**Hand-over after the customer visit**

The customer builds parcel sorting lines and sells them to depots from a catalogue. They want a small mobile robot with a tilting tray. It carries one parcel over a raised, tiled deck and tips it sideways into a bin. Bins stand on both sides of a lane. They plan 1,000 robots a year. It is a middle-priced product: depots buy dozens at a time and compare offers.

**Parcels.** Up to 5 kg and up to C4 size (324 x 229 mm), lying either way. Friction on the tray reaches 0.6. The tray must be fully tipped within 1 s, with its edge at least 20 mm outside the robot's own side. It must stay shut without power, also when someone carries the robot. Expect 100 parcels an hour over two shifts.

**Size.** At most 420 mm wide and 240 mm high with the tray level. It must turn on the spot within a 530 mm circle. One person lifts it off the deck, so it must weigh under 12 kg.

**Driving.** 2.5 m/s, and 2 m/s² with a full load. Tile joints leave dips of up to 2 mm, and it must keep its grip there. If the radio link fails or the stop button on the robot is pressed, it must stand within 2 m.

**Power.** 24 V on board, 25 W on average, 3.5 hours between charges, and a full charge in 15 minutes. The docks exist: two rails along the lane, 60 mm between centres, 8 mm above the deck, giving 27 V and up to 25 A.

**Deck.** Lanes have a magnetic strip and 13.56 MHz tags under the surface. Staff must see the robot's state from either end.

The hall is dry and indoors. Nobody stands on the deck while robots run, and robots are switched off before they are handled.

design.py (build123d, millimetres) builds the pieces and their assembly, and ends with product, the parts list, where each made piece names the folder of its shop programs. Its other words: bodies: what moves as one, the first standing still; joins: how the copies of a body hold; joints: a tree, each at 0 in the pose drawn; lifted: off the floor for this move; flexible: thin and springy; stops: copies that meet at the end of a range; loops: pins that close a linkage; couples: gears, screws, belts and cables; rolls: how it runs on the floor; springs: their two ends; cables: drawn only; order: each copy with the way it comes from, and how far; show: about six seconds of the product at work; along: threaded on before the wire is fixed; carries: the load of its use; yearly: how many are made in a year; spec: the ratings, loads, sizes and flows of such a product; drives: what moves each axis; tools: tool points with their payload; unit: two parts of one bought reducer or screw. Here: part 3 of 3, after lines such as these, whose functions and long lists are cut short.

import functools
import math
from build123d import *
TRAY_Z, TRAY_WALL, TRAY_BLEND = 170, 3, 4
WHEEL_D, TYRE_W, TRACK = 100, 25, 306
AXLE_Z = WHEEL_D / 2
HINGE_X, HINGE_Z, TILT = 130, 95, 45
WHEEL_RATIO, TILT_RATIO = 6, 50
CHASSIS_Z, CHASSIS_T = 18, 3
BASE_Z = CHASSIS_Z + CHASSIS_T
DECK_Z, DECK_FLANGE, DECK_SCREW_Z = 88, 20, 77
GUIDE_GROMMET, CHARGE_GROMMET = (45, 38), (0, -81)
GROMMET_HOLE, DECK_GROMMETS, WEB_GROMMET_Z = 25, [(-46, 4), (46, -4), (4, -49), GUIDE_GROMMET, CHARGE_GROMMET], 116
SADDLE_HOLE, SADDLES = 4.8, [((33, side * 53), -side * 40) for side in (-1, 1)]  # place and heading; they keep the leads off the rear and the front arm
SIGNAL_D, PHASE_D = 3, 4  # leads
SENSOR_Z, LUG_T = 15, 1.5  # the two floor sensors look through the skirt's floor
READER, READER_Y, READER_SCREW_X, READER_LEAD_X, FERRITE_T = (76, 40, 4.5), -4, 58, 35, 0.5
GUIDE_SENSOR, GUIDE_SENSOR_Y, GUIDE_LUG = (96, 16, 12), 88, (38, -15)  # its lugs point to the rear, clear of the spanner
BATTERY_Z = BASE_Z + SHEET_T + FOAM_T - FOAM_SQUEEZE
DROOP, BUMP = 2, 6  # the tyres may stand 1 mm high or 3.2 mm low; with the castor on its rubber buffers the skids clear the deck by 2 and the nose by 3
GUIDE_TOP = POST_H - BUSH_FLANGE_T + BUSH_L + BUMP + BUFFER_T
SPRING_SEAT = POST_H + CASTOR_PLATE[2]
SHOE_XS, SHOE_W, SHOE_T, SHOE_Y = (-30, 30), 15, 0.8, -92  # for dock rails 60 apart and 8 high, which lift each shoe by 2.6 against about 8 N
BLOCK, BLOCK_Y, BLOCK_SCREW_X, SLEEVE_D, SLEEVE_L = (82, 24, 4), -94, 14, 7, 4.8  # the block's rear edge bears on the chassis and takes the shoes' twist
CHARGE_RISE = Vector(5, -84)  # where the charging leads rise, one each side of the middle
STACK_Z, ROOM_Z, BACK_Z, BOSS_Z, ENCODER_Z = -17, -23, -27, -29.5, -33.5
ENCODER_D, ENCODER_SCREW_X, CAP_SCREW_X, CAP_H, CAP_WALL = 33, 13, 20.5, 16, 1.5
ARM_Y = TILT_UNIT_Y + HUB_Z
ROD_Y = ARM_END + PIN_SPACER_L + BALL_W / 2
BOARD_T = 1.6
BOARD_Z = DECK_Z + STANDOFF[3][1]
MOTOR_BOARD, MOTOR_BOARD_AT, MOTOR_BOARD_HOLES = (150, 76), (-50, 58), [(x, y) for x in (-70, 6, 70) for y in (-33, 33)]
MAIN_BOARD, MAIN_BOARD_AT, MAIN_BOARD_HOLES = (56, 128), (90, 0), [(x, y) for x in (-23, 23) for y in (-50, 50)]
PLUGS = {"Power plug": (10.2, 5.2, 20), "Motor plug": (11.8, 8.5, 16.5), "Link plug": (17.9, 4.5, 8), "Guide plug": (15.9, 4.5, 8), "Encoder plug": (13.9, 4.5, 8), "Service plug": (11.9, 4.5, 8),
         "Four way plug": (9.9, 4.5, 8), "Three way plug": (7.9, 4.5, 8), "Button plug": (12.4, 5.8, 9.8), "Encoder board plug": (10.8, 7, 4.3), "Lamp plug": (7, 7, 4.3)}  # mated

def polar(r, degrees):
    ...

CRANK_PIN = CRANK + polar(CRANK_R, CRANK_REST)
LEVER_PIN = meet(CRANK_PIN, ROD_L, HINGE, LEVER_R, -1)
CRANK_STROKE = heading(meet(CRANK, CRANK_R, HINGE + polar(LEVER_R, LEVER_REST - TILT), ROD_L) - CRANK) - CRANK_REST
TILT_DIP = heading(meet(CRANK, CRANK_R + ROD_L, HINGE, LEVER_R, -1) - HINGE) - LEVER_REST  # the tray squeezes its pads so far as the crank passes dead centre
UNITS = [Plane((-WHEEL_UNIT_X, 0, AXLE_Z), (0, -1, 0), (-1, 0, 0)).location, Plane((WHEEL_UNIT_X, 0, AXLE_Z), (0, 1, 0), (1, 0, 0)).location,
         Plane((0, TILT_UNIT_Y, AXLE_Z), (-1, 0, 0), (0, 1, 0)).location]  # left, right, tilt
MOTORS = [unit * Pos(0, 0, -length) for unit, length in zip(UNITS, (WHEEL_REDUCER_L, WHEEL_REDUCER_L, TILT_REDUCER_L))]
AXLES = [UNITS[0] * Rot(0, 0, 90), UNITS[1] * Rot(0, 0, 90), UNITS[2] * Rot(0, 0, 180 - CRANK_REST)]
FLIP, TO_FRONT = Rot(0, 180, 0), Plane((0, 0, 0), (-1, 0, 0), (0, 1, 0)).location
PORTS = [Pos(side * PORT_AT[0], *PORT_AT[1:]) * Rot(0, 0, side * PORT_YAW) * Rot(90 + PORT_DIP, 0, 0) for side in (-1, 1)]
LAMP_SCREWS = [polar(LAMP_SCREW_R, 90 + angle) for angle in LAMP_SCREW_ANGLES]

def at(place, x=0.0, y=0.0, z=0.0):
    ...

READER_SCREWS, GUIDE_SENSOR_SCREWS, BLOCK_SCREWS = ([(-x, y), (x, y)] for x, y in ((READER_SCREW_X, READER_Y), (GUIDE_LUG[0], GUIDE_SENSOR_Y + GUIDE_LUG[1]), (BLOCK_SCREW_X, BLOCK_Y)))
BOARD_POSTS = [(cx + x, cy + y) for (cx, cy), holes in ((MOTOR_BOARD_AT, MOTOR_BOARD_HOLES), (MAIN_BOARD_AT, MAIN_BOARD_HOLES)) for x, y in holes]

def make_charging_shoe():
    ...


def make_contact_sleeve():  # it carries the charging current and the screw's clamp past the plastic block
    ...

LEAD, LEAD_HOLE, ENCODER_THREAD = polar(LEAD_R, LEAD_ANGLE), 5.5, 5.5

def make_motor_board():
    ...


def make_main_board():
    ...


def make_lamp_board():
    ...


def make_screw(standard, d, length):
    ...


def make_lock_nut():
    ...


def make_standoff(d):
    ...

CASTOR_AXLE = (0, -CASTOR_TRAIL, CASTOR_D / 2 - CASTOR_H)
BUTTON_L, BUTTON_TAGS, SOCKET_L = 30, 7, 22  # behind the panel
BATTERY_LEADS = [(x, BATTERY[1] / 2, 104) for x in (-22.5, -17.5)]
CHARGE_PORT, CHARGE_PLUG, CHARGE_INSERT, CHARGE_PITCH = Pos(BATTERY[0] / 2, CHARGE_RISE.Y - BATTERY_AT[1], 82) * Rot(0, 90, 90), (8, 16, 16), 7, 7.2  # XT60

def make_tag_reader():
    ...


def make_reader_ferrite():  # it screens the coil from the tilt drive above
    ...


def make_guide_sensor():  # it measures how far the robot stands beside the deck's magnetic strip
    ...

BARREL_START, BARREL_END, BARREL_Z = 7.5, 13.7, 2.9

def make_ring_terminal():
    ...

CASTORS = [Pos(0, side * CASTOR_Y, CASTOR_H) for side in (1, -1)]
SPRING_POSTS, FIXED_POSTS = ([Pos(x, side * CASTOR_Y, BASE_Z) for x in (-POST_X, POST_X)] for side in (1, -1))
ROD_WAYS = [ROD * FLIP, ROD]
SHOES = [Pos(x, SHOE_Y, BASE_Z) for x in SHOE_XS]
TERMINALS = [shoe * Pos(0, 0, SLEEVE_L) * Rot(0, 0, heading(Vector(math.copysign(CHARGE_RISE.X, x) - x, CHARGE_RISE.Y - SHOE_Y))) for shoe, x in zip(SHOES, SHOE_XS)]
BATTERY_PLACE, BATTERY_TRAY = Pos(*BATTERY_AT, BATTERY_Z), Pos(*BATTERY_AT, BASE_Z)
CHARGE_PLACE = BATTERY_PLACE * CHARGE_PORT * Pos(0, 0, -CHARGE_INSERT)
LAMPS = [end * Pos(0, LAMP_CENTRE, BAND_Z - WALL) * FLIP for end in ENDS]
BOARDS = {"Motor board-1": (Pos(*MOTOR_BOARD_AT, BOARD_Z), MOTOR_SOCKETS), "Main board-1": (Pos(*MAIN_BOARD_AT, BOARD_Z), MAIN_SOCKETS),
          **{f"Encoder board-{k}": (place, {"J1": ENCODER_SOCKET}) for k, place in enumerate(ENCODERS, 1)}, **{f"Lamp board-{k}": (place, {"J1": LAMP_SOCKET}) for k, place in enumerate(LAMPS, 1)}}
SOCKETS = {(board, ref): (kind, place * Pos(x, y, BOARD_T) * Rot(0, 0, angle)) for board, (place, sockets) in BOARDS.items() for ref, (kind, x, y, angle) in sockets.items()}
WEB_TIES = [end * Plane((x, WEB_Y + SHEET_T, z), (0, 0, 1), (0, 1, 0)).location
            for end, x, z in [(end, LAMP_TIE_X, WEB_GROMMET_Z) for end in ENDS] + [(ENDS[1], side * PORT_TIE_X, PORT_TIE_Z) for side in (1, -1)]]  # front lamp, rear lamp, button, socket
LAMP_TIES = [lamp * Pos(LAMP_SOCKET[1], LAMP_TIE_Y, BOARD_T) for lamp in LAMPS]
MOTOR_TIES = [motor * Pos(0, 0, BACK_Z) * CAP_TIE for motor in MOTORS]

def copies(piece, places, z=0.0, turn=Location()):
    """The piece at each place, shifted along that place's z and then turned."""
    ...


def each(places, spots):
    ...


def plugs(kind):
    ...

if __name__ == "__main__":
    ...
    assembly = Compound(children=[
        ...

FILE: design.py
        *copies(make_screw("ISO7045", 3, 8), BLOCK_SCREWS, BASE_Z + BLOCK[2]),  # Block screw
        *copies(make_charging_shoe(), SHOES, -SHOE_T / 2),  # Charging shoe
        *copies(make_contact_sleeve(), SHOES),  # Contact sleeve
        *copies(make_screw("ISO7380", 4, 12), SHOES, -SHOE_T, FLIP),  # Shoe screw
        *copies(make_ring_terminal(), TERMINALS),  # Ring terminal
        *copies(make_lock_nut(), TERMINALS, 1),  # Shoe nut
        Pos(0, READER_Y, SENSOR_Z) * make_tag_reader(),  # Tag reader-1
        Pos(0, READER_Y, SENSOR_Z + READER[2]) * make_reader_ferrite(),  # Reader ferrite-1
        Pos(0, GUIDE_SENSOR_Y, SENSOR_Z) * make_guide_sensor(),  # Guide sensor-1
        *copies(make_screw("ISO7380", 3, 5), READER_SCREWS + GUIDE_SENSOR_SCREWS, CHASSIS_Z - LUG_T, FLIP),  # Reader screw
        *copies(make_standoff(3), BOARD_POSTS, DECK_Z),  # Board standoff
        Pos(*MOTOR_BOARD_AT, BOARD_Z) * make_motor_board(),  # Motor board-1
        Pos(*MAIN_BOARD_AT, BOARD_Z) * make_main_board(),  # Main board-1
        *copies(make_screw("ISO7045", 3, 6), BOARD_POSTS, BOARD_Z + BOARD_T),  # Board screw
        *copies(make_lamp_board(), LAMPS),  # Lamp board
        *copies(make_screw("TAPPING", 2.9, 13), each(LAMPS, LAMP_SCREWS), BOARD_T),  # Band screw
        *plugs("Power plug"),  # Power plug
        *plugs("Motor plug"),  # Motor plug
        *plugs("Encoder plug"),  # Encoder plug
        *plugs("Link plug"),  # Link plug
        *plugs("Four way plug"),  # Four way plug
        *plugs("Three way plug"),  # Three way plug
        *plugs("Button plug"),  # Button plug
        *plugs("Service plug"),  # Service plug
        *plugs("Guide plug"),  # Guide plug
        *plugs("Encoder board plug"),  # Encoder board plug
        *plugs("Lamp plug"),  # Lamp plug
    ])


# ---------------------------------------------------------------- Product

def made(name, material, finish, **more):
    return {name: {"folder": name.lower().replace(" ", "_"), "material": material, "finish": finish, **more}}


def bought(what, material, **parts):
    """The parts of one bought unit: name = (finish, grams, threads...)."""
    return {name.replace("_", " "): {"bought": what, "material": material, "finish": finish, "grams": grams, **({"threads": threads} if threads else {})} for name, (finish, grams, *threads) in parts.items()}


def thread(male, d, pitch, a, b, **more):
    return {"male": male, "d": d, "pitch": pitch, "from": [0, 0, a], "to": [0, 0, b], **more}


def named(piece, first, last=None):
    return [f"{piece}-{k}" for k in range(first, (last or first) + 1)]


def put(what, way=None, travel=40):
    return {"put": [what] if isinstance(what, str) else what, **({"from": [round(v, 5) for v in way], "travel": travel} if way is not None else {})}


def tied(*ties):
    return {"put": list(ties), "in_place": "tied"}


def axis_of(place):
    return at(place, z=1) - at(place)


ABOVE, BELOW, FRONT, REAR, RIGHT, LEFT = Vector(0, 0, 1), Vector(0, 0, -1), Vector(0, 1, 0), Vector(0, -1, 0), Vector(1, 0, 0), Vector(-1, 0, 0)
DRIVES = ("left", "right", "tilt")
REDUCERS = ["Wheel reducer {}-1", "Wheel reducer {}-2", "Tilt reducer {}-1"]
PLUG_COPIES = {socket: f"{kind}-{[name for name, _ in SOCKETS.values()][:k + 1].count(kind)}" for k, (socket, (kind, _)) in enumerate(SOCKETS.items())}


def bearing(name, k):
    return [f"{name} bearing inner-{k}", f"{name} bearing outer-{k}"]


def board_group(board):
    return {"group": f"fitted {board}", "steps": [put(board), put([copy for (owner, _), copy in PLUG_COPIES.items() if owner == board], axis_of(BOARDS[board][0]), 25)]}


def drive_order(k):
    """Building the left (1), right (2) or tilt (3) drive."""
    name, out, keyward = DRIVES[k - 1], axis_of(UNITS[k - 1]), at(AXLES[k - 1], x=1) - at(AXLES[k - 1])
    wheel = {"group": f"{name} wheel", "steps": [put(f"Wheel hub-{k}"), {"put": [f"Tyre-{k}"], "in_place": "poured"}]}  # the tyre is injected round the hub
    crank = {"group": "crank", "steps": [put("Crank-1"), put("Pin spacer-1", out)]}
    return [
        board_group(f"Encoder board-{k}"),
        {"group": f"{name} rotor", "steps": [put(f"Rotor shaft-{k}"), put(f"Rotor-{k}", out), put(bearing("Motor", 2 * k - 1), -out), put(bearing("Motor", 2 * k), out), put(f"Encoder magnet-{k}", -out)]},
        {"group": f"{name} motor", "steps": [
            put(f"Motor housing-{k}"), put([f"Stator-{k}", f"Windings-{k}"], out), put(f"@{name} rotor", out, 50), put(f"Motor shield-{k}", out), put(REDUCERS[k - 1].format("sun"), out),
            put(f"@fitted Encoder board-{k}", -out), put(named("Encoder screw", 2 * k - 1, 2 * k), -out), put(f"Encoder cap-{k}", -out), put(named("Cap screw", 2 * k - 1, 2 * k), -out),
            tied(f"Motor tie-{k}")]},
        {"group": f"{name} axle", "steps": [put(f"Axle-{k}"), put(bearing("Axle", 2 * k - 1), -out), put(bearing("Axle", 2 * k), out), put(f"Axle key-{2 * k - 1}", keyward)]},
        wheel if k < 3 else crank,
        {"group": f"{name} drive", "steps": [
            put(f"Drive bracket-{k}"), put(named("Dowel", 2 * k - 1, 2 * k), BELOW), *([] if k < 3 else [put("Stop pin-1", out)]), put(f"@{name} axle", -out, 70),
            put([REDUCERS[k - 1].format(part) for part in ("case", "carrier")], -out), put(f"@{name} motor", -out), put(named("Wheel tie screw", 4 * k - 3, 4 * k) if k < 3 else named("Tilt tie screw", 1, 4), -out, 100),
            put(f"Axle spacer-{k}", out), put(f"Axle key-{2 * k}", keyward), put(f"@{name} wheel" if k < 3 else "@crank", out), put(f"Axle washer-{k}", out), put(f"Axle screw-{k}", out)]}]


def axle_body(k):
    return [f"Axle-{k}", *named("Axle bearing inner", 2 * k - 1, 2 * k), *named("Axle key", 2 * k - 1, 2 * k), f"Axle spacer-{k}", f"Axle washer-{k}", f"Axle screw-{k}", REDUCERS[k - 1].format("carrier")]


def rotor_body(k):
    return [f"Rotor shaft-{k}", f"Rotor-{k}", *named("Motor bearing inner", 2 * k - 1, 2 * k), f"Encoder magnet-{k}", REDUCERS[k - 1].format("sun")]


def hinge(name, on, moves, point, axis, **more):
    return {"name": name, "type": "hinge", "on": on, "moves": moves, "at": list(point), "axis": list(axis), **more}


def waypoints(through):
    return [["chassis", [round(v, 2) for v in p], [round(v, 4) for v in way]] for p, way in through]


def cable(d, cores, colour, *points):
    """A cable along straight runs, with a bend of just over three diameters at each corner."""
    points = [Vector(p) for p in points]
    ways = [(b - a).normalized() for a, b in zip(points, points[1:])]
    through = [(points[0], ways[0])]
    for corner, a, b in zip(points[1:], ways, ways[1:]):
        reach = 3.1 * d * math.tan(math.radians(a.get_angle(b)) / 2)
        through += [(corner - a * reach, a), (corner + b * reach, b)]
    through.append((points[-1], ways[-1]))
    through = through[:1] + [b for a, b in zip(through, through[1:]) if (b[0] - a[0]).length > 0.3]
    return {"d": d, "cores": cores, "finish": f"{colour} plastic", "through": waypoints(through)}


def into(board, ref, level, x=0.0):
    """Along at a level, then down into a plug."""
    kind, place = SOCKETS[f"{board} board-1", ref]
    top = at(place, x, 0, PLUGS[kind][2])
    return (top.X, top.Y, level), top


def mouth(board):
    kind, place = SOCKETS[board, "J1"]
    return at(place, 0, -PLUGS[kind][1] / 2, PLUGS[kind][2] / 2)


def rising(p, level):
    return p, (p.X, p.Y, level)


def behind(port, depth):
    return at(port, z=-depth), at(port, z=-depth - 12)


PHASE_Z, SIGNAL_Z, LINK_Z, TAG_Z, OFF_WEB = 131, 138, 124, 119, 6  # where the cables run
COIL_Y, COIL_R, COIL_TURNS, COIL_PITCH = 168, 10, 20, 3.4


def tie_run(tie, before, after):
    """A lead's way through a tie, from so far before it to so far after."""
    return at(tie, 0, before, SIGNAL_D / 2), at(tie, 0, after, SIGNAL_D / 2)


def to_grommet(tie, tier):
    """From a tie on a bulkhead, up off the web and into the grommet, where the leads lie one above the other."""
    start, out = at(tie), axis_of(tie)
    side, turn = math.copysign(1, start.X * out.Y), Vector(0, start.Y, WEB_GROMMET_Z + 3.2 * tier) + out * OFF_WEB
    run = tie_run(tie, 16 * side, -7 * side)
    lifted = run[1] + out * (OFF_WEB - SIGNAL_D / 2)
    return *run, lifted + (turn - lifted).normalized() * 12, turn, turn - out * 20


def rear_loom(tie, tier, ref):
    """Through the rear grommet and the saddle, inside the rear arm."""
    way = to_grommet(tie, tier)
    level = way[-1].Z + 9
    return *way, (*SADDLES[0][0], level), *into("Main", ref, level)


def lamp_lead(k, *onward):
    """From a lamp board's socket through its tie, along the coil, and on from there."""
    start, inward = tie_run(LAMP_TIES[k - 1], 2, 0)[0], REAR if k == 1 else FRONT
    end, coil = -inward.Y, [(mouth(f"Lamp board-{k}"), inward), (start, inward)]
    for step in range(8 * COIL_TURNS + 1):
        p = polar(COIL_R, 45 * step)
        coil.append((Vector(start.X + end * COIL_PITCH * step / 8, end * (COIL_Y - p.Y), start.Z + COIL_R - p.X), Vector(end * COIL_PITCH / math.tau, -end * p.X, p.Y).normalized()))
    tail = coil.pop()[0]
    lead = cable(SIGNAL_D, 3, "grey", tail, tail + inward * 12, *onward)
    return {**lead, "through": waypoints(coil) + lead["through"]}


def encoder_lead(k, ref):
    """Out of the cap, and through its tie beside the motor's lead."""
    start, beside = mouth(f"Encoder board-{k}"), MOTOR_TIES[k - 1] * Pos(PHASE_D / 2, 0, SIGNAL_D / 2)
    return cable(SIGNAL_D, 6, "grey", start, start + ABOVE * 4, at(beside, 0, -6), at(beside, 0, 16), *rising(at(beside, 3, 30), SIGNAL_Z), *into("Motor", ref, SIGNAL_Z))

# Rails: 24 V from the pack (13 A rated, 18 A peak) by two 2.5 mm2 leads and the XT30 to the motor board, through its 20 A fuse;
#   motor rail 24 V, 18 A, behind the pass transistors and the stop relay's make contact; logic 24 V, 0.5 A, behind a 1 A time-lag fuse, by the link cable and through the button;
#   5 V, 1 A, from the main board's converter; 3.3 V, 0.3 A, from its regulator and from the motor board's own converter.
#   Charge: 27 V, 25 A from the dock by the two shoes, their sleeves, two 4 mm2 leads and the XT60 to the pack's fused socket, which is dead off the dock.
# Left, tilt and right motor (4.2 A, 6 A peak): one three-phase bridge each on the motor board, J2, J3, J4, by the motor's own 3 x 0.5 mm2 lead.
# Their encoders: SPI and 3.3 V on J5, J6, J7 of the motor board, by 6-way cables. Both leads of a motor are tied to its cap. There is no fan.
# Tray angle: a Hall sensor at the main board's edge reads the ring magnet on the hinge shaft, and the crank homes on its stop pin. Neither needs a lead.
# Link, motor board J8 to main board J1: fused 24 V out, switched 24 V back, ground, CAN, and the enable, which a watchdog drives high only while the controller runs.
# Stop: the motor board's 30 A changeover relay holds only with the button in and the enable high. When it drops, for either of them, a blown fuse or an open link, it takes
#   the motor rail off the pack and only then lays it on 1.35 ohm: all three drives lose their power, and the wheel motors brake the loaded robot from 2.5 m/s in about 1.3 m.
#   If the pack drops out in braking, a chopper switches the same resistors in at 32 V. They have a 7.5 A fuse of their own, and are tried at each start. There are no friction brakes.
# Button: main board J3, two cores to its make contact and two to its ring, which is lit from 5 V. Tag reader, service socket and guide sensor: UART and 5 V on J2, J4 and J5. The aerial stands on the main board.
#   The leads of button and socket are tied to the rear bulkhead.
# Rear and front lamp: 24 V and a dimming line on J6 and J7. Each lead is tied to its lamp board and to its bulkhead, with 1.3 m of coil between the two ties,
#   of which 400 mm are drawn out with the cover standing beside the robot. No pull reaches a socket, or the run past the arms.
CABLES = [
    *(cable(PHASE_D, 3, "black", at(motor, LEAD.X, LEAD.Y, BACK_Z - 0.1), *rising(at(motor, LEAD.X, LEAD.Y, BACK_Z + CAP_WALL - CAP_H + PHASE_D / 2), PHASE_Z), *into("Motor", ref, PHASE_Z))
      for motor, ref in zip(MOTORS, ("J2", "J4", "J3"))),
    *(encoder_lead(k, ref) for k, ref in enumerate(("J5", "J7", "J6"), 1)),
    *(cable(3.5, 1, colour, at(BATTERY_PLACE, x, y + 1.5, z), at(BATTERY_PLACE, x, y + 16, z), at(BATTERY_PLACE, x, y + 32, z + 4), *into("Motor", "J1", BATTERY_Z + z + 4, pin))
      for (x, y, z), colour, pin in zip(BATTERY_LEADS, ("black", "red"), (-2.5, 2.5))),
    *(cable(3.7, 1, colour, barrel, *rising(Vector(side * CHARGE_RISE.X, CHARGE_RISE.Y, barrel.Z), pin.Z), pin) for side, colour, terminal in zip((-1, 1), ("black", "red"), TERMINALS)
      for barrel, pin in [(at(terminal, BARREL_END, 0, BARREL_Z), at(CHARGE_PLACE, 0, side * CHARGE_PITCH / 2, CHARGE_PLUG[2]))]),
    cable(4.5, 8, "grey", *into("Motor", "J8", LINK_Z)[::-1], (*SADDLES[1][0], LINK_Z), *into("Main", "J1", LINK_Z)),
    cable(SIGNAL_D, 4, "grey", *rising(Vector(READER_LEAD_X, READER_Y, SENSOR_Z + READER[2]), 60), (38, 2, 77), *rising(Vector(49, 2, 86), TAG_Z), *into("Main", "J2", TAG_Z)),
    cable(SIGNAL_D, 7, "grey", *((GUIDE_GROMMET[0] - 2, y, SENSOR_Z + GUIDE_SENSOR[2] - 2) for y in (GUIDE_SENSOR_Y - GUIDE_SENSOR[1] / 2, 68)), *rising(Vector(*GUIDE_GROMMET, 45), TAG_Z),
          *into("Main", "J5", TAG_Z)),
    *(cable(SIGNAL_D, 4, "black", *behind(port, depth), *rear_loom(tie, tier, ref)) for port, depth, tie, tier, ref in zip(PORTS, (BUTTON_L + BUTTON_TAGS, SOCKET_L), WEB_TIES[2:], (-1, 1), ("J3", "J4"))),
    lamp_lead(2, *rear_loom(WEB_TIES[1], 0, "J6")),
    lamp_lead(1, *to_grommet(WEB_TIES[0], 0)[:-1], (0, 78, WEB_GROMMET_Z), (*SADDLES[1][0], TAG_Z - 1), *into("Main", "J7", TAG_Z - 1)),
]

BLUE, ALUMINIUM, SHEET, TURNING_STEEL = "#263a78 plastic", "aluminium 6061-T6", "aluminium 5052-H32", "free-cutting steel 11SMnPb30"
MOTOR = "frameless brushless torque motor 50 x 8, bore 26, 24 V 80 W, 0.25 N m, 3000 rpm"
READER_UNIT = "on-metal RFID reader module 13.56 MHz, ferrite-backed, self-tuning, 5 V 0.5 W, UART"
PAD = "rubber foot with stud 20 x 15, M6 x 18, 17 kg"

product = {
    "name": "Tilt-tray parcel sorting robot",
    "yearly": 1000,
    "pieces": {
        **made("Skirt", "PC-ABS", "#3d3c3a plastic"), **made("Cover", "ABS", BLUE), **made("Light band", "PC", "white plastic"), **made("Tray", "PC-ABS", BLUE),
        **made("Slot seal", "rubber EPDM", "black rubber"), **made("Skid", "acetal (POM)", "black plastic"),
        **made("Chassis", "aluminium 5083-H116", "aluminium"), **made("Bulkhead", SHEET, "aluminium"), **made("Board deck", SHEET, "aluminium"), **made("Setting hatch", SHEET, "aluminium"),
        **made("Battery tray", SHEET, "aluminium"), **made("Battery clamp", SHEET, "aluminium"), **made("Battery foam", "foam", "black rubber"), **made("Battery pad", "foam", "black rubber"),
        **made("Contact block", "PBT-GF30", "black plastic"), **made("Charging shoe", "phosphor bronze", "silver", flexible=True), **made("Contact sleeve", "brass C360", "tin"),
        **made("Castor plate", ALUMINIUM, "aluminium"), **made("Sprung plate", ALUMINIUM, "aluminium"), **made("Fixed post", ALUMINIUM, "aluminium"), **made("Spring post", "steel C45", "steel"),
        **made("Castor spring", "spring steel", "steel"),
        **made("Drive bracket", ALUMINIUM, "aluminium"), **made("Axle", "steel C45", "steel"), **made("Axle spacer", TURNING_STEEL, "blackened steel"),
        **made("Wheel hub", "aluminium A380", "aluminium"), **made("Tyre", "TPU", "black rubber"),
        **made("Motor housing", "aluminium A380", "aluminium"), **made("Motor shield", ALUMINIUM, "aluminium"), **made("Rotor shaft", "stainless steel 303", "steel"), **made("Encoder cap", "ABS", "black plastic"),
        **made("Crank", "mild steel S235", "zinc steel"), **made("Link rod", TURNING_STEEL, "zinc steel"), **made("Pin spacer", TURNING_STEEL, "blackened steel"),
        **made("Tilt arm", ALUMINIUM, "black anodised aluminium"), **made("Hinge shaft", "steel C45", "steel"), **made("Hinge spacer", TURNING_STEEL, "blackened steel"),
        **made("Hinge housing", ALUMINIUM, "aluminium"), **made("Floating housing", ALUMINIUM, "aluminium"), **made("Tray carrier", ALUMINIUM, "black anodised aluminium"),
        **made("Motor board", "FR4", "green"), **made("Main board", "FR4", "green"), **made("Encoder board", "FR4", "green"), **made("Lamp board", "FR4", "white"),
        **{name: {"bought": size} for size, names in {  # machine screws without thread locker have a nylon locking patch
            "ISO7380 M3x5": ["Reader screw", "Battery tray screw"], "ISO7380 M4x8": ["Foot screw", "Deck screw", "Housing screw", "Castor screw", "Clamp screw"],
            "ISO7380 M4x12": ["Skirt screw", "Skid screw", "Shoe screw"], "ISO7380 M6x30": ["Link screw"],
            "ISO7380 M4x16": ["Hatch screw"], "ISO7380 M5x8": ["Guide screw"], "ISO7380 M5x12": ["Bracket screw", "Carrier screw", "Post screw"], "ISO7380 M5x16": ["Axle screw", "Hinge screw", "Plate screw"],
            "ISO4762 M3x20": ["Cap screw"], "ISO4762 M4x8": ["Bush screw"], "ISO4762 M4x40": ["Wheel tie screw"], "ISO4762 M4x50": ["Tilt tie screw"], "ISO7045 M2.5x6": ["Encoder screw"],
            "ISO7045 M3x6": ["Board screw"], "ISO7045 M3x8": ["Block screw"], "TAPPING 2.9x13": ["Band screw"], "ISO10511 M4": ["Shoe nut"], "ISO4035 M6": ["Jam nut"], "ISO2338 4x10": ["Dowel"], "ISO2338 5x20": ["Stop pin"],
            "CLINCH M4": ["Skirt nut", "Foot nut", "Deck nut", "Clamp nut"], "CLINCH M5": ["Tray nut"], "CLINCH M6": ["Pad nut"], "STANDOFF M3x10": ["Board standoff"], "STANDOFF M4x6": ["Cover standoff"],
            "BEARING 6001": ["Axle bearing inner", "Axle bearing outer", "Hinge bearing inner", "Hinge bearing outer"], "BEARING 688": ["Motor bearing inner", "Motor bearing outer"],
            "MAGNET 6x2.5": ["Encoder magnet"]}.items() for name in names},
        "Cover screw": {"bought": "ISO7380 M4x8", "finish": "blackened steel"}, "Tray screw": {"bought": "ISO7380 M5x12", "finish": "blackened steel"},
        **bought(MOTOR, "laminated silicon steel", Stator=("steel", 39.6)), **bought(MOTOR, "copper, potted", Windings=("copper", 44)),
        **bought(MOTOR, "steel ring with neodymium magnets", Rotor=("nickel", 32.5)),
        **bought("planetary reducer 56, one stage 6:1, keyed hollow output 12, 4 N m", "steel", Wheel_reducer_case=("blackened steel", 140), Wheel_reducer_carrier=("steel", 95), Wheel_reducer_sun=("steel", 4)),
        **bought("planetary reducer 56, two stages 50:1, keyed hollow output 12, 6 N m rated, 10 N m peak", "steel", Tilt_reducer_case=("blackened steel", 190), Tilt_reducer_carrier=("steel", 160), Tilt_reducer_sun=("steel", 4)),
        **bought("square-ended parallel key DIN6885 B 4 x 4 x 10, steel C45", "steel C45", Axle_key=("bright steel", 1.26), Hinge_key=("bright steel", 1.26)),
        **bought("hardened end washer 16 x 5.3 x 3, 45 HRC", "steel C45", Axle_washer=("blackened steel", 4.2), Hinge_washer=("blackened steel", 4.2), Plate_washer=("blackened steel", 4.2)),
        **bought("large or penny washer M5, 25 x 1.5, zinc steel", "mild steel", Guide_washer=("zinc steel", 5.5)),
        **bought("bore circlip DIN 472 28 x 1.2, groove 29.4 x 1.3", "spring steel", Hinge_circlip=("blackened steel", 1.8)),
        **bought("ring magnet 20 x 15 x 10, magnetised across, neodymium", "neodymium", Tilt_magnet=("nickel", 10.3)),
        **bought("female rod end M6, right-hand, bore 6, 6.8 kN", "steel", Rod_end=("zinc steel", 19.6, thread(False, 6, 1, -30, -18)), Rod_end_ball=("chrome", 5.4)),
        **bought("female rod end M6, left-hand, bore 6, 6.8 kN", "steel",
                 **{"Left-hand rod end": ("zinc steel", 19.6, thread(False, 6, 1, -30, -18, hand="left")), "Left-hand rod end ball": ("chrome", 5.4)}),
        **bought("thin nut ISO 4035 M6, left-hand", "steel", **{"Left-hand jam nut": ("zinc steel", 1.4, thread(False, 6, 1, 0, 3, hand="left"))}),
        **bought("linear ball bush 10 x 19 x 29, flanged, 372 N", "bearing steel", Guide_bush=("ground steel", 72)),
        **bought("rubber buffer washer 9.7 x 19 x 5, 70 Shore A", "rubber", Castor_buffer=("black rubber", 1.2)),
        **bought("swivel castor, top plate 40 x 40, 40 x 16 polyurethane wheel on ball bearings, 25 kg", "zinc steel", Castor_mount=("zinc steel", 42), Castor_fork=("zinc steel", 32)),
        **bought("swivel castor, top plate 40 x 40, 40 x 16 polyurethane wheel on ball bearings, 25 kg", "polyurethane", Castor_wheel=("dark grey plastic", 24)),
        **bought(PAD, "rubber", Rest_pad=("black rubber", 4.4)), **bought(PAD, "zinc steel", Pad_stud=("zinc steel", 6.35, thread(True, 6, 1, 0, 18))),
        **bought("panel push button 22 mm, latching, flush, 5 A, red light ring", "stainless steel 304", Button_body=("#c0281e plastic", 28.8, thread(True, 22, 1, 0, -16)), Button=("#5a4644 plastic", 4.8),
                 Button_nut=("nickel", 5, thread(False, 22, 1, 0, 3))),
        **bought("panel service socket 22 mm, 4 pins, recessed, keyed", "PA6", Service_socket=("black plastic", 9, thread(True, 22, 1, 0, -16)), Socket_nut=("black plastic", 1, thread(False, 22, 1, 0, 3))),
        **bought("lithium-titanate battery pack 24 V 4.5 Ah, with protection board, thermistor, 30 A fuse and switched 25 A charge socket", "cells in a PC case", Battery=("#2b2f36 plastic", 1600)),
        **bought(READER_UNIT, "potted FR4", Tag_reader=("black plastic", 22)), **bought(READER_UNIT, "sintered ferrite", Reader_ferrite=("dark grey plastic", 7)),
        **bought("magnetic guide sensor, 16 Hall elements, offset to 1 mm at 10 to 40 mm height, 5 V 0.3 W, UART", "potted FR4", Guide_sensor=("black plastic", 32)),
        **bought("crimp ring terminal M4, bare, 4-6 mm2", "copper, tinned", Ring_terminal=("tin", 1.5)),
        **{name: {"bought": "cable tie 2.5 x 100, nylon, 80 N", "material": "PA6", "finish": "white plastic", "grams": 0.2, "flexible": True} for name in ("Bulkhead tie", "Lamp tie", "Motor tie")},
        "Wire saddle": {"bought": "snap-in wire saddle 12 x 41, for a 4.8 mm hole", "material": "PA6", "finish": "white plastic", "grams": 1, "flexible": True},
        "Charge plug": {"bought": "XT60 2-pin plug, 30 A, 60 A peak", "material": "PA6", "finish": "yellow plastic", "grams": 4},
        "Grommet": {"bought": "rubber grommet for a 25 mm hole, 25 x 19, 2 mm panel", "material": "rubber", "finish": "black rubber", "grams": 3, "flexible": True},
        **{name: {"bought": f"{kind} board connector with its plug", "material": "PA6", "finish": finish, "grams": grams} for name, kind, finish, grams in (
            ("Power plug", "XT30 2-pin 15 A, 30 A peak,", "yellow plastic", 2.5), ("Motor plug", "JST VH 3-pin 10 A", "white plastic", 1.8), ("Link plug", "JST PH 8-pin 2 A", "white plastic", 0.8),
            ("Encoder plug", "JST PH 6-pin 2 A", "white plastic", 0.6), ("Four way plug", "JST PH 4-pin 2 A", "white plastic", 0.4), ("Three way plug", "JST PH 3-pin 2 A", "white plastic", 0.3),
            ("Encoder board plug", "JST GH 6-pin 1 A", "white plastic", 0.4), ("Lamp plug", "JST GH 3-pin 1 A", "white plastic", 0.3), ("Button plug", "JST XH 4-pin 3 A", "white plastic", 0.7),
            ("Service plug", "JST PH 5-pin 2 A", "white plastic", 0.5), ("Guide plug", "JST PH 7-pin 2 A", "white plastic", 0.7))},
    },
    "bodies": {
        "chassis": ["Chassis-1"],
        "left wheel": [*axle_body(1), "Wheel hub-1", "Tyre-1"], "right wheel": [*axle_body(2), "Wheel hub-2", "Tyre-2"],
        "crank": [*axle_body(3), "Crank-1", "Pin spacer-1", "Left-hand rod end ball-1", "Link screw-1"],
        **{f"{name} rotor": rotor_body(k) for k, name in enumerate(DRIVES, 1)},
        "rod": ["Link rod-1", "Left-hand rod end-1", "Left-hand jam nut-1", "Rod end-1", "Jam nut-1"],
        "tray": ["Tray-1", "Tray carrier-1", "Hinge shaft-1", "Tilt magnet-1", "Pin spacer-2", "Rod end ball-1", "Link screw-2",
                 *(copy for piece in ("Tilt arm", "Hinge key", "Hinge spacer", "Hinge bearing inner", "Hinge washer", "Hinge screw") for copy in named(piece, 1, 2)),
                 *(copy for piece in ("Carrier screw", "Tray nut", "Tray screw") for copy in named(piece, 1, 4))],
        "sprung plate": ["Sprung plate-1", "Castor mount-1", *named("Castor screw", 1, 4), *named("Guide bush", 1, 2), *named("Bush screw", 1, 8)],
        "front fork": ["Castor fork-1"], "front roller": ["Castor wheel-1"], "rear fork": ["Castor fork-2"], "rear roller": ["Castor wheel-2"], "button": ["Button-1"],
    },
    "joins": [
        *([nut, "Chassis-1", "press"] for nut in named("Skirt nut", 1, 8) + named("Foot nut", 1, 8)),
        *([f"{piece}-{k}", f"Bulkhead-{(k + 1) // 2}", "press"] for piece in ("Cover standoff", "Pad nut") for k in (1, 2, 3, 4)),
        *([part, "Board deck-1", "press"] for part in named("Deck nut", 1, 5) + named("Board standoff", 1, 10)),
        *([nut, "Tray carrier-1", "press"] for nut in named("Tray nut", 1, 4)), *([nut, "Battery tray-1", "press"] for nut in named("Clamp nut", 1, 2)),
        *([f"{piece}-{k}", f"{seat}-{(k + 1) // 2}", "press"] for piece, seat in (("Dowel", "Drive bracket"), ("Axle bearing inner", "Axle"), ("Motor bearing inner", "Rotor shaft")) for k in range(1, 7)),
        *([f"{piece}-{k}", f"{seat}-{k}", "glue"] for piece, seat in (("Stator", "Motor housing"), ("Rotor", "Rotor shaft"), ("Encoder magnet", "Rotor shaft")) for k in (1, 2, 3)),
        *([REDUCERS[k].format("sun"), f"Rotor shaft-{k + 1}", "glue"] for k in range(3)),  # retaining compound; the flat drives
        *([f"Axle screw-{k}", f"Axle-{k}", "glue"] for k in (1, 2, 3)),  # thread locker; the key drives
        *([screw, seat, "glue"] for screw, seat in zip(named("Link screw", 1, 2) + named("Hinge screw", 1, 2) + named("Guide screw", 1, 2),
                                                       ["Crank-1", "Tilt arm-1", "Hinge shaft-1", "Hinge shaft-1"] + named("Spring post", 1, 2))),  # thread locker
        ["Pin spacer-1", "Crank-1", "glue"], ["Pin spacer-2", "Tilt arm-1", "glue"], ["Tilt magnet-1", "Hinge shaft-1", "glue"],  # retaining compound
        ["Stop pin-1", "Drive bracket-3", "press"], *([saddle, "Board deck-1", "snap"] for saddle in named("Wire saddle", 1, 2)),
        ["Charge plug-1", "Battery-1", "press"],  # its sprung contacts grip, and it pulls out by hand
        *([f"Tyre-{k}", f"Wheel hub-{k}", "overmould"] for k in (1, 2)),
        ["Hinge bearing outer-1", "Hinge housing-1", "press"], ["Hinge circlip-1", "Hinge housing-1", "snap"],
        *([f"Castor buffer-{k}", f"Spring post-{k}", "press"] for k in (1, 2)),
        *([part, "Cover-1", "glue"] for part in named("Slot seal", 1, 4)),
        *([grommet, sheet, "snap"] for grommet, sheet in zip(named("Grommet", 1, 7), ["Board deck-1"] * 5 + named("Bulkhead", 1, 2))),
        *([copy, board, "solder"] for (board, _), copy in PLUG_COPIES.items()),
        ["Battery foam-1", "Battery tray-1", "glue"], ["Battery pad-1", "Bulkhead-2", "glue"],
        *([f"Bulkhead tie-{k}", f"Bulkhead-{min(k, 2)}", "tie"] for k in (1, 2, 3, 4)), *([f"Lamp tie-{k}", f"Lamp board-{k}", "tie"] for k in (1, 2)),
        *([f"Motor tie-{k}", f"Encoder cap-{k}", "tie"] for k in (1, 2, 3)),
    ],
    "joints": [
        hinge("left wheel", "chassis", "left wheel", (-TRACK / 2, 0, AXLE_Z), LEFT), hinge("right wheel", "chassis", "right wheel", (TRACK / 2, 0, AXLE_Z), LEFT),
        hinge("tilt", "chassis", "tray", (HINGE_X, 0, HINGE_Z), FRONT, range=[-round(TILT_DIP, 2), TILT]),
        hinge("crank", "chassis", "crank", (0, ARM_Y, AXLE_Z), REAR, range=[0, round(CRANK_STROKE, 1)]),
        hinge("crank pin", "crank", "rod", (CRANK_PIN.X, ROD_Y, CRANK_PIN.Y), FRONT),
        *(hinge(f"{name} rotor", "chassis", f"{name} rotor", at(motor), axis) for name, motor, axis in zip(DRIVES, MOTORS, (LEFT, LEFT, REAR))),
        {"name": "castor spring", "type": "slide", "on": "chassis", "moves": "sprung plate", "at": at(CASTORS[0]), "axis": ABOVE, "range": [-DROOP, BUMP], "lifted": True},  # it works on the deck too, over tile joints and in braking
        hinge("front swivel", "sprung plate", "front fork", at(CASTORS[0]), ABOVE), hinge("front roller", "front fork", "front roller", at(CASTORS[0], *CASTOR_AXLE), LEFT),
        hinge("rear swivel", "chassis", "rear fork", at(CASTORS[1]), ABOVE), hinge("rear roller", "rear fork", "rear roller", at(CASTORS[1], *CASTOR_AXLE), LEFT),
        {"name": "button", "type": "slide", "on": "chassis", "moves": "button", "at": at(PORTS[0]), "axis": -axis_of(PORTS[0]), "range": [0, 3]},  # its latch and spring lie inside the bought unit
    ],
    "loops": [{"between": ["rod", "tray"], "at": [LEVER_PIN.X, ROD_Y, LEVER_PIN.Y], "axis": FRONT}],
    "couples": [{"follows": f"{name} rotor", "drive": drive, "ratio": ratio, "between": [reducer.format("sun"), reducer.format("carrier")], "unit": True}
                for name, drive, ratio, reducer in zip(DRIVES, ("left wheel", "right wheel", "crank"), (WHEEL_RATIO, WHEEL_RATIO, TILT_RATIO), REDUCERS)],
    "stops": [{"joint": "tilt", "at": 0, "between": ["Tray-1", "Rest pad-1"]}, {"joint": "crank", "at": 0, "between": ["Crank-1", "Stop pin-1"]},
              {"joint": "castor spring", "at": -DROOP, "between": ["Guide bush-1", "Spring post-1"]}, {"joint": "castor spring", "at": BUMP, "between": ["Guide bush-1", "Castor buffer-1"]}],
    "springs": [{"copy": f"Castor spring-{k}", "from": ["sprung plate", at(post, z=SPRING_SEAT)], "to": ["chassis", at(post, z=GUIDE_TOP)]} for k, post in enumerate(SPRING_POSTS, 1)],
    "drives": [{"joint": "left wheel", "by": ["Stator-1", "Rotor-1"], "rated": 1.4, "peak": 2, "speed": 2880},
               {"joint": "right wheel", "by": ["Stator-2", "Rotor-2"], "rated": 1.4, "peak": 2, "speed": 2880},
               {"joint": "crank", "by": ["Stator-3", "Rotor-3"], "rated": 6, "peak": 10, "speed": 360}],  # the motor's current is limited to what the reducer bears, near dead centre to what the payload needs, and further while the tray shuts
    "tools": [{"on": "Tray-1", "at": [0, 0, TRAY_Z + TRAY_WALL], "payload_kg": 5}],
    "carries": [{"on": ["Tray-1"], "newtons": 50}],
    "rolls": {"along": FRONT, "wheels": [["left wheel", "Tyre-1"], ["right wheel", "Tyre-2"], ["front roller", "Castor wheel-1"], ["rear roller", "Castor wheel-2"]]},  # it also turns on the spot
    "cables": CABLES,
    "order": [
        *drive_order(1), *drive_order(2), *drive_order(3),
        *(board_group(board) for board in ("Motor board-1", "Main board-1", "Lamp board-1", "Lamp board-2")),
        {"group": "charging block", "steps": [put("Contact block-1"), put(named("Charging shoe", 1, 2), BELOW), put(named("Shoe screw", 1, 2), BELOW), put(named("Contact sleeve", 1, 2), ABOVE),
                                              put(named("Ring terminal", 1, 2), ABOVE), put(named("Shoe nut", 1, 2), ABOVE)]},
        {"group": "link", "steps": [put("Link rod-1"), *(put(part, axis_of(way)) for way, nut, end in zip(ROD_WAYS, ("Left-hand jam nut", "Jam nut"), ("Left-hand rod end", "Rod end"))
                                                         for part in (f"{nut}-1", [f"{end}-1", f"{end} ball-1"]))]},
        {"group": "hinge bearing 1", "steps": [put("Hinge housing-1"), put(bearing("Hinge", 1), FRONT), put("Hinge circlip-1", FRONT)]},
        {"group": "hinge bearing 2", "steps": [put("Floating housing-1"), put(bearing("Hinge", 2), REAR)]},
        {"group": "hinge", "steps": [
            put("Hinge shaft-1"), put("Tilt magnet-1", REAR, 60), put(named("Hinge key", 1, 2), RIGHT),
            *(put(part, way, 50) for k, way in ((1, FRONT), (2, REAR)) for part in (f"Tilt arm-{k}", f"Hinge spacer-{k}", f"@hinge bearing {k}", f"Hinge washer-{k}", f"Hinge screw-{k}")),
            put("Pin spacer-2", FRONT), put("@link", FRONT), put("Link screw-2", FRONT)]},
        *({"group": f"bulkhead {k}", "steps": [put(f"Bulkhead-{k}"), put(named("Pad nut", 2 * k - 1, 2 * k), BELOW, 20), put(f"Cover standoff-{2 * k - 1}", RIGHT, 20), put(f"Cover standoff-{2 * k}", LEFT, 20),
                                                put(f"Grommet-{5 + k}", way)]} for k, way in ((1, FRONT), (2, REAR))),
        {"group": "deck", "steps": [put("Board deck-1"), put(named("Deck nut", 1, 3), REAR, 20), put(named("Deck nut", 4, 5), FRONT, 20), put(named("Board standoff", 1, 10), BELOW),
                                    put(named("Grommet", 1, 5) + named("Wire saddle", 1, 2), ABOVE)]},
        {"group": "frame", "steps": [put("@bulkhead 1"), put("@deck", REAR), put(named("Deck screw", 1, 3), FRONT), {"put": ["@hinge"], "path": [[0, -5.5, 0], [0, 0, -160]]},
                                     put(named("Housing screw", 1, 3), FRONT), put("@bulkhead 2", REAR, 50), put(named("Housing screw", 4, 6) + named("Deck screw", 4, 5), REAR)]},
        *({"group": f"castor {k}", "steps": [put(plate), put([f"Castor mount-{k}", f"Castor fork-{k}", f"Castor wheel-{k}"], BELOW), put(named("Castor screw", 4 * k - 3, 4 * k), BELOW, 70),
                                              *(put(named(piece, 1, count), BELOW, 70) for piece, count in under), *(put(named(piece, 1, 2), ABOVE, 70) for piece in over)]}  # each plate spaces its own posts
          for k, plate, under, over in ((1, "Sprung plate-1", (("Guide bush", 2), ("Bush screw", 8), ("Spring post", 2)), ("Castor buffer", "Castor spring", "Guide washer", "Guide screw")),
                                        (2, "Castor plate-1", (("Fixed post", 2),), ("Plate washer", "Plate screw")))),
        {"group": "top", "steps": [put("Cover-1"), put(named("Light band", 1, 2), BELOW), put("@fitted Lamp board-1", BELOW), put("@fitted Lamp board-2", BELOW),
                                   put(named("Band screw", 1, 6), BELOW), tied(*named("Lamp tie", 1, 2))]},
        {"group": "battery tray", "steps": [put("Battery tray-1"), put(named("Clamp nut", 1, 2), BELOW, 20), put("Battery foam-1", ABOVE, 100)]},
        {"group": "carrier", "steps": [put("Tray carrier-1"), put(named("Tray nut", 1, 4), BELOW)]},
        put("Chassis-1"), put(named("Skirt nut", 1, 8), ABOVE), put(named("Foot nut", 1, 8), BELOW),
        *(step for k, name in enumerate(DRIVES) for step in (put(f"@{name} drive", ABOVE, 120), put(named("Bracket screw", 4 * k + 1, 4 * k + 4), BELOW))),
        put(["Tag reader-1", "Reader ferrite-1"], BELOW), put("Guide sensor-1", BELOW), put(named("Reader screw", 1, 4), BELOW),
        {"put": ["@charging block"], "path": [[0, 0, 4.5], [0, -27, 0], [0, 0, 120]]}, put(named("Block screw", 1, 2), ABOVE, 120),
        put("@frame", ABOVE, 150), put(named("Foot screw", 1, 8), ABOVE, 150), put("Link screw-1", FRONT, 150),
        put("@battery tray", ABOVE, 150), put(named("Battery tray screw", 1, 4), ABOVE, 150), {"put": ["Battery pad-1"], "path": [[0, 10, 0], [0, 0, 100]]},
        put("Battery-1", ABOVE, 150), put("Battery clamp-1", ABOVE, 60), put(named("Clamp screw", 1, 2), ABOVE, 60), {"put": ["Charge plug-1"], "path": [[10, 0, 0], [0, 0, 70]]},
        put("@castor 1", ABOVE, 170), put("@castor 2", ABOVE, 170), put(named("Post screw", 1, 4), BELOW),
        put("@fitted Motor board-1", ABOVE, 80), put("@fitted Main board-1", ABOVE, 80), put(named("Board screw", 1, 10), ABOVE, 80),
        put("Skirt-1", BELOW, 120), put(named("Skirt screw", 1, 2), BELOW), put(named("Skid", 1, 4), BELOW), put(named("Skid screw", 1, 4), BELOW),
        put(["Button body-1", "Button-1"], axis_of(PORTS[0]), 70), {"put": ["Button nut-1"], "path": [-axis_of(PORTS[0]) * 36, [0, 0, 120]]},
        put("Service socket-1", axis_of(PORTS[1]), 70), {"put": ["Socket nut-1"], "path": [-axis_of(PORTS[1]) * 22, [0, 0, 120]]},
        tied(*named("Bulkhead tie", 1, 4)), put("@top", ABOVE, 90), put(["Cover screw-1", "Cover screw-3"], LEFT), put(["Cover screw-2", "Cover screw-4"], RIGHT),
        *(put([f"Rest pad-{k}", f"Pad stud-{k}"], ABOVE) for k in (1, 2, 3, 4)),
        put(["Slot seal-1", "Slot seal-3"], RIGHT, 140), put(["Slot seal-2", "Slot seal-4"], LEFT, 270),
        put("@carrier", ABOVE), put(named("Carrier screw", 1, 4), ABOVE), put("Tray-1", ABOVE), put(named("Tray screw", 1, 4), ABOVE, 60),
        # The link is set now, on a stand and from below: the crank is held on its stop pin, the rod is lengthened until the tray lies on its pads without play, and both jam nuts are locked.
        put("Setting hatch-1", BELOW), put(named("Hatch screw", 1, 2), BELOW),
    ],
    "show": [{"light": True, "seconds": 0.3}, {"move": {"roll": 500}, "seconds": 1.6}, {"move": {"crank": round(CRANK_STROKE, 1)}, "seconds": 1.2}, {"move": {"crank": 0}, "seconds": 1.2},
             {"move": {"roll": 1000}, "seconds": 1.6}],
    "spec": {"grams": 9700,
             "size": [380, 466, 210], "volts": 24, "watts": 25, "run_hours": 3.5},
}
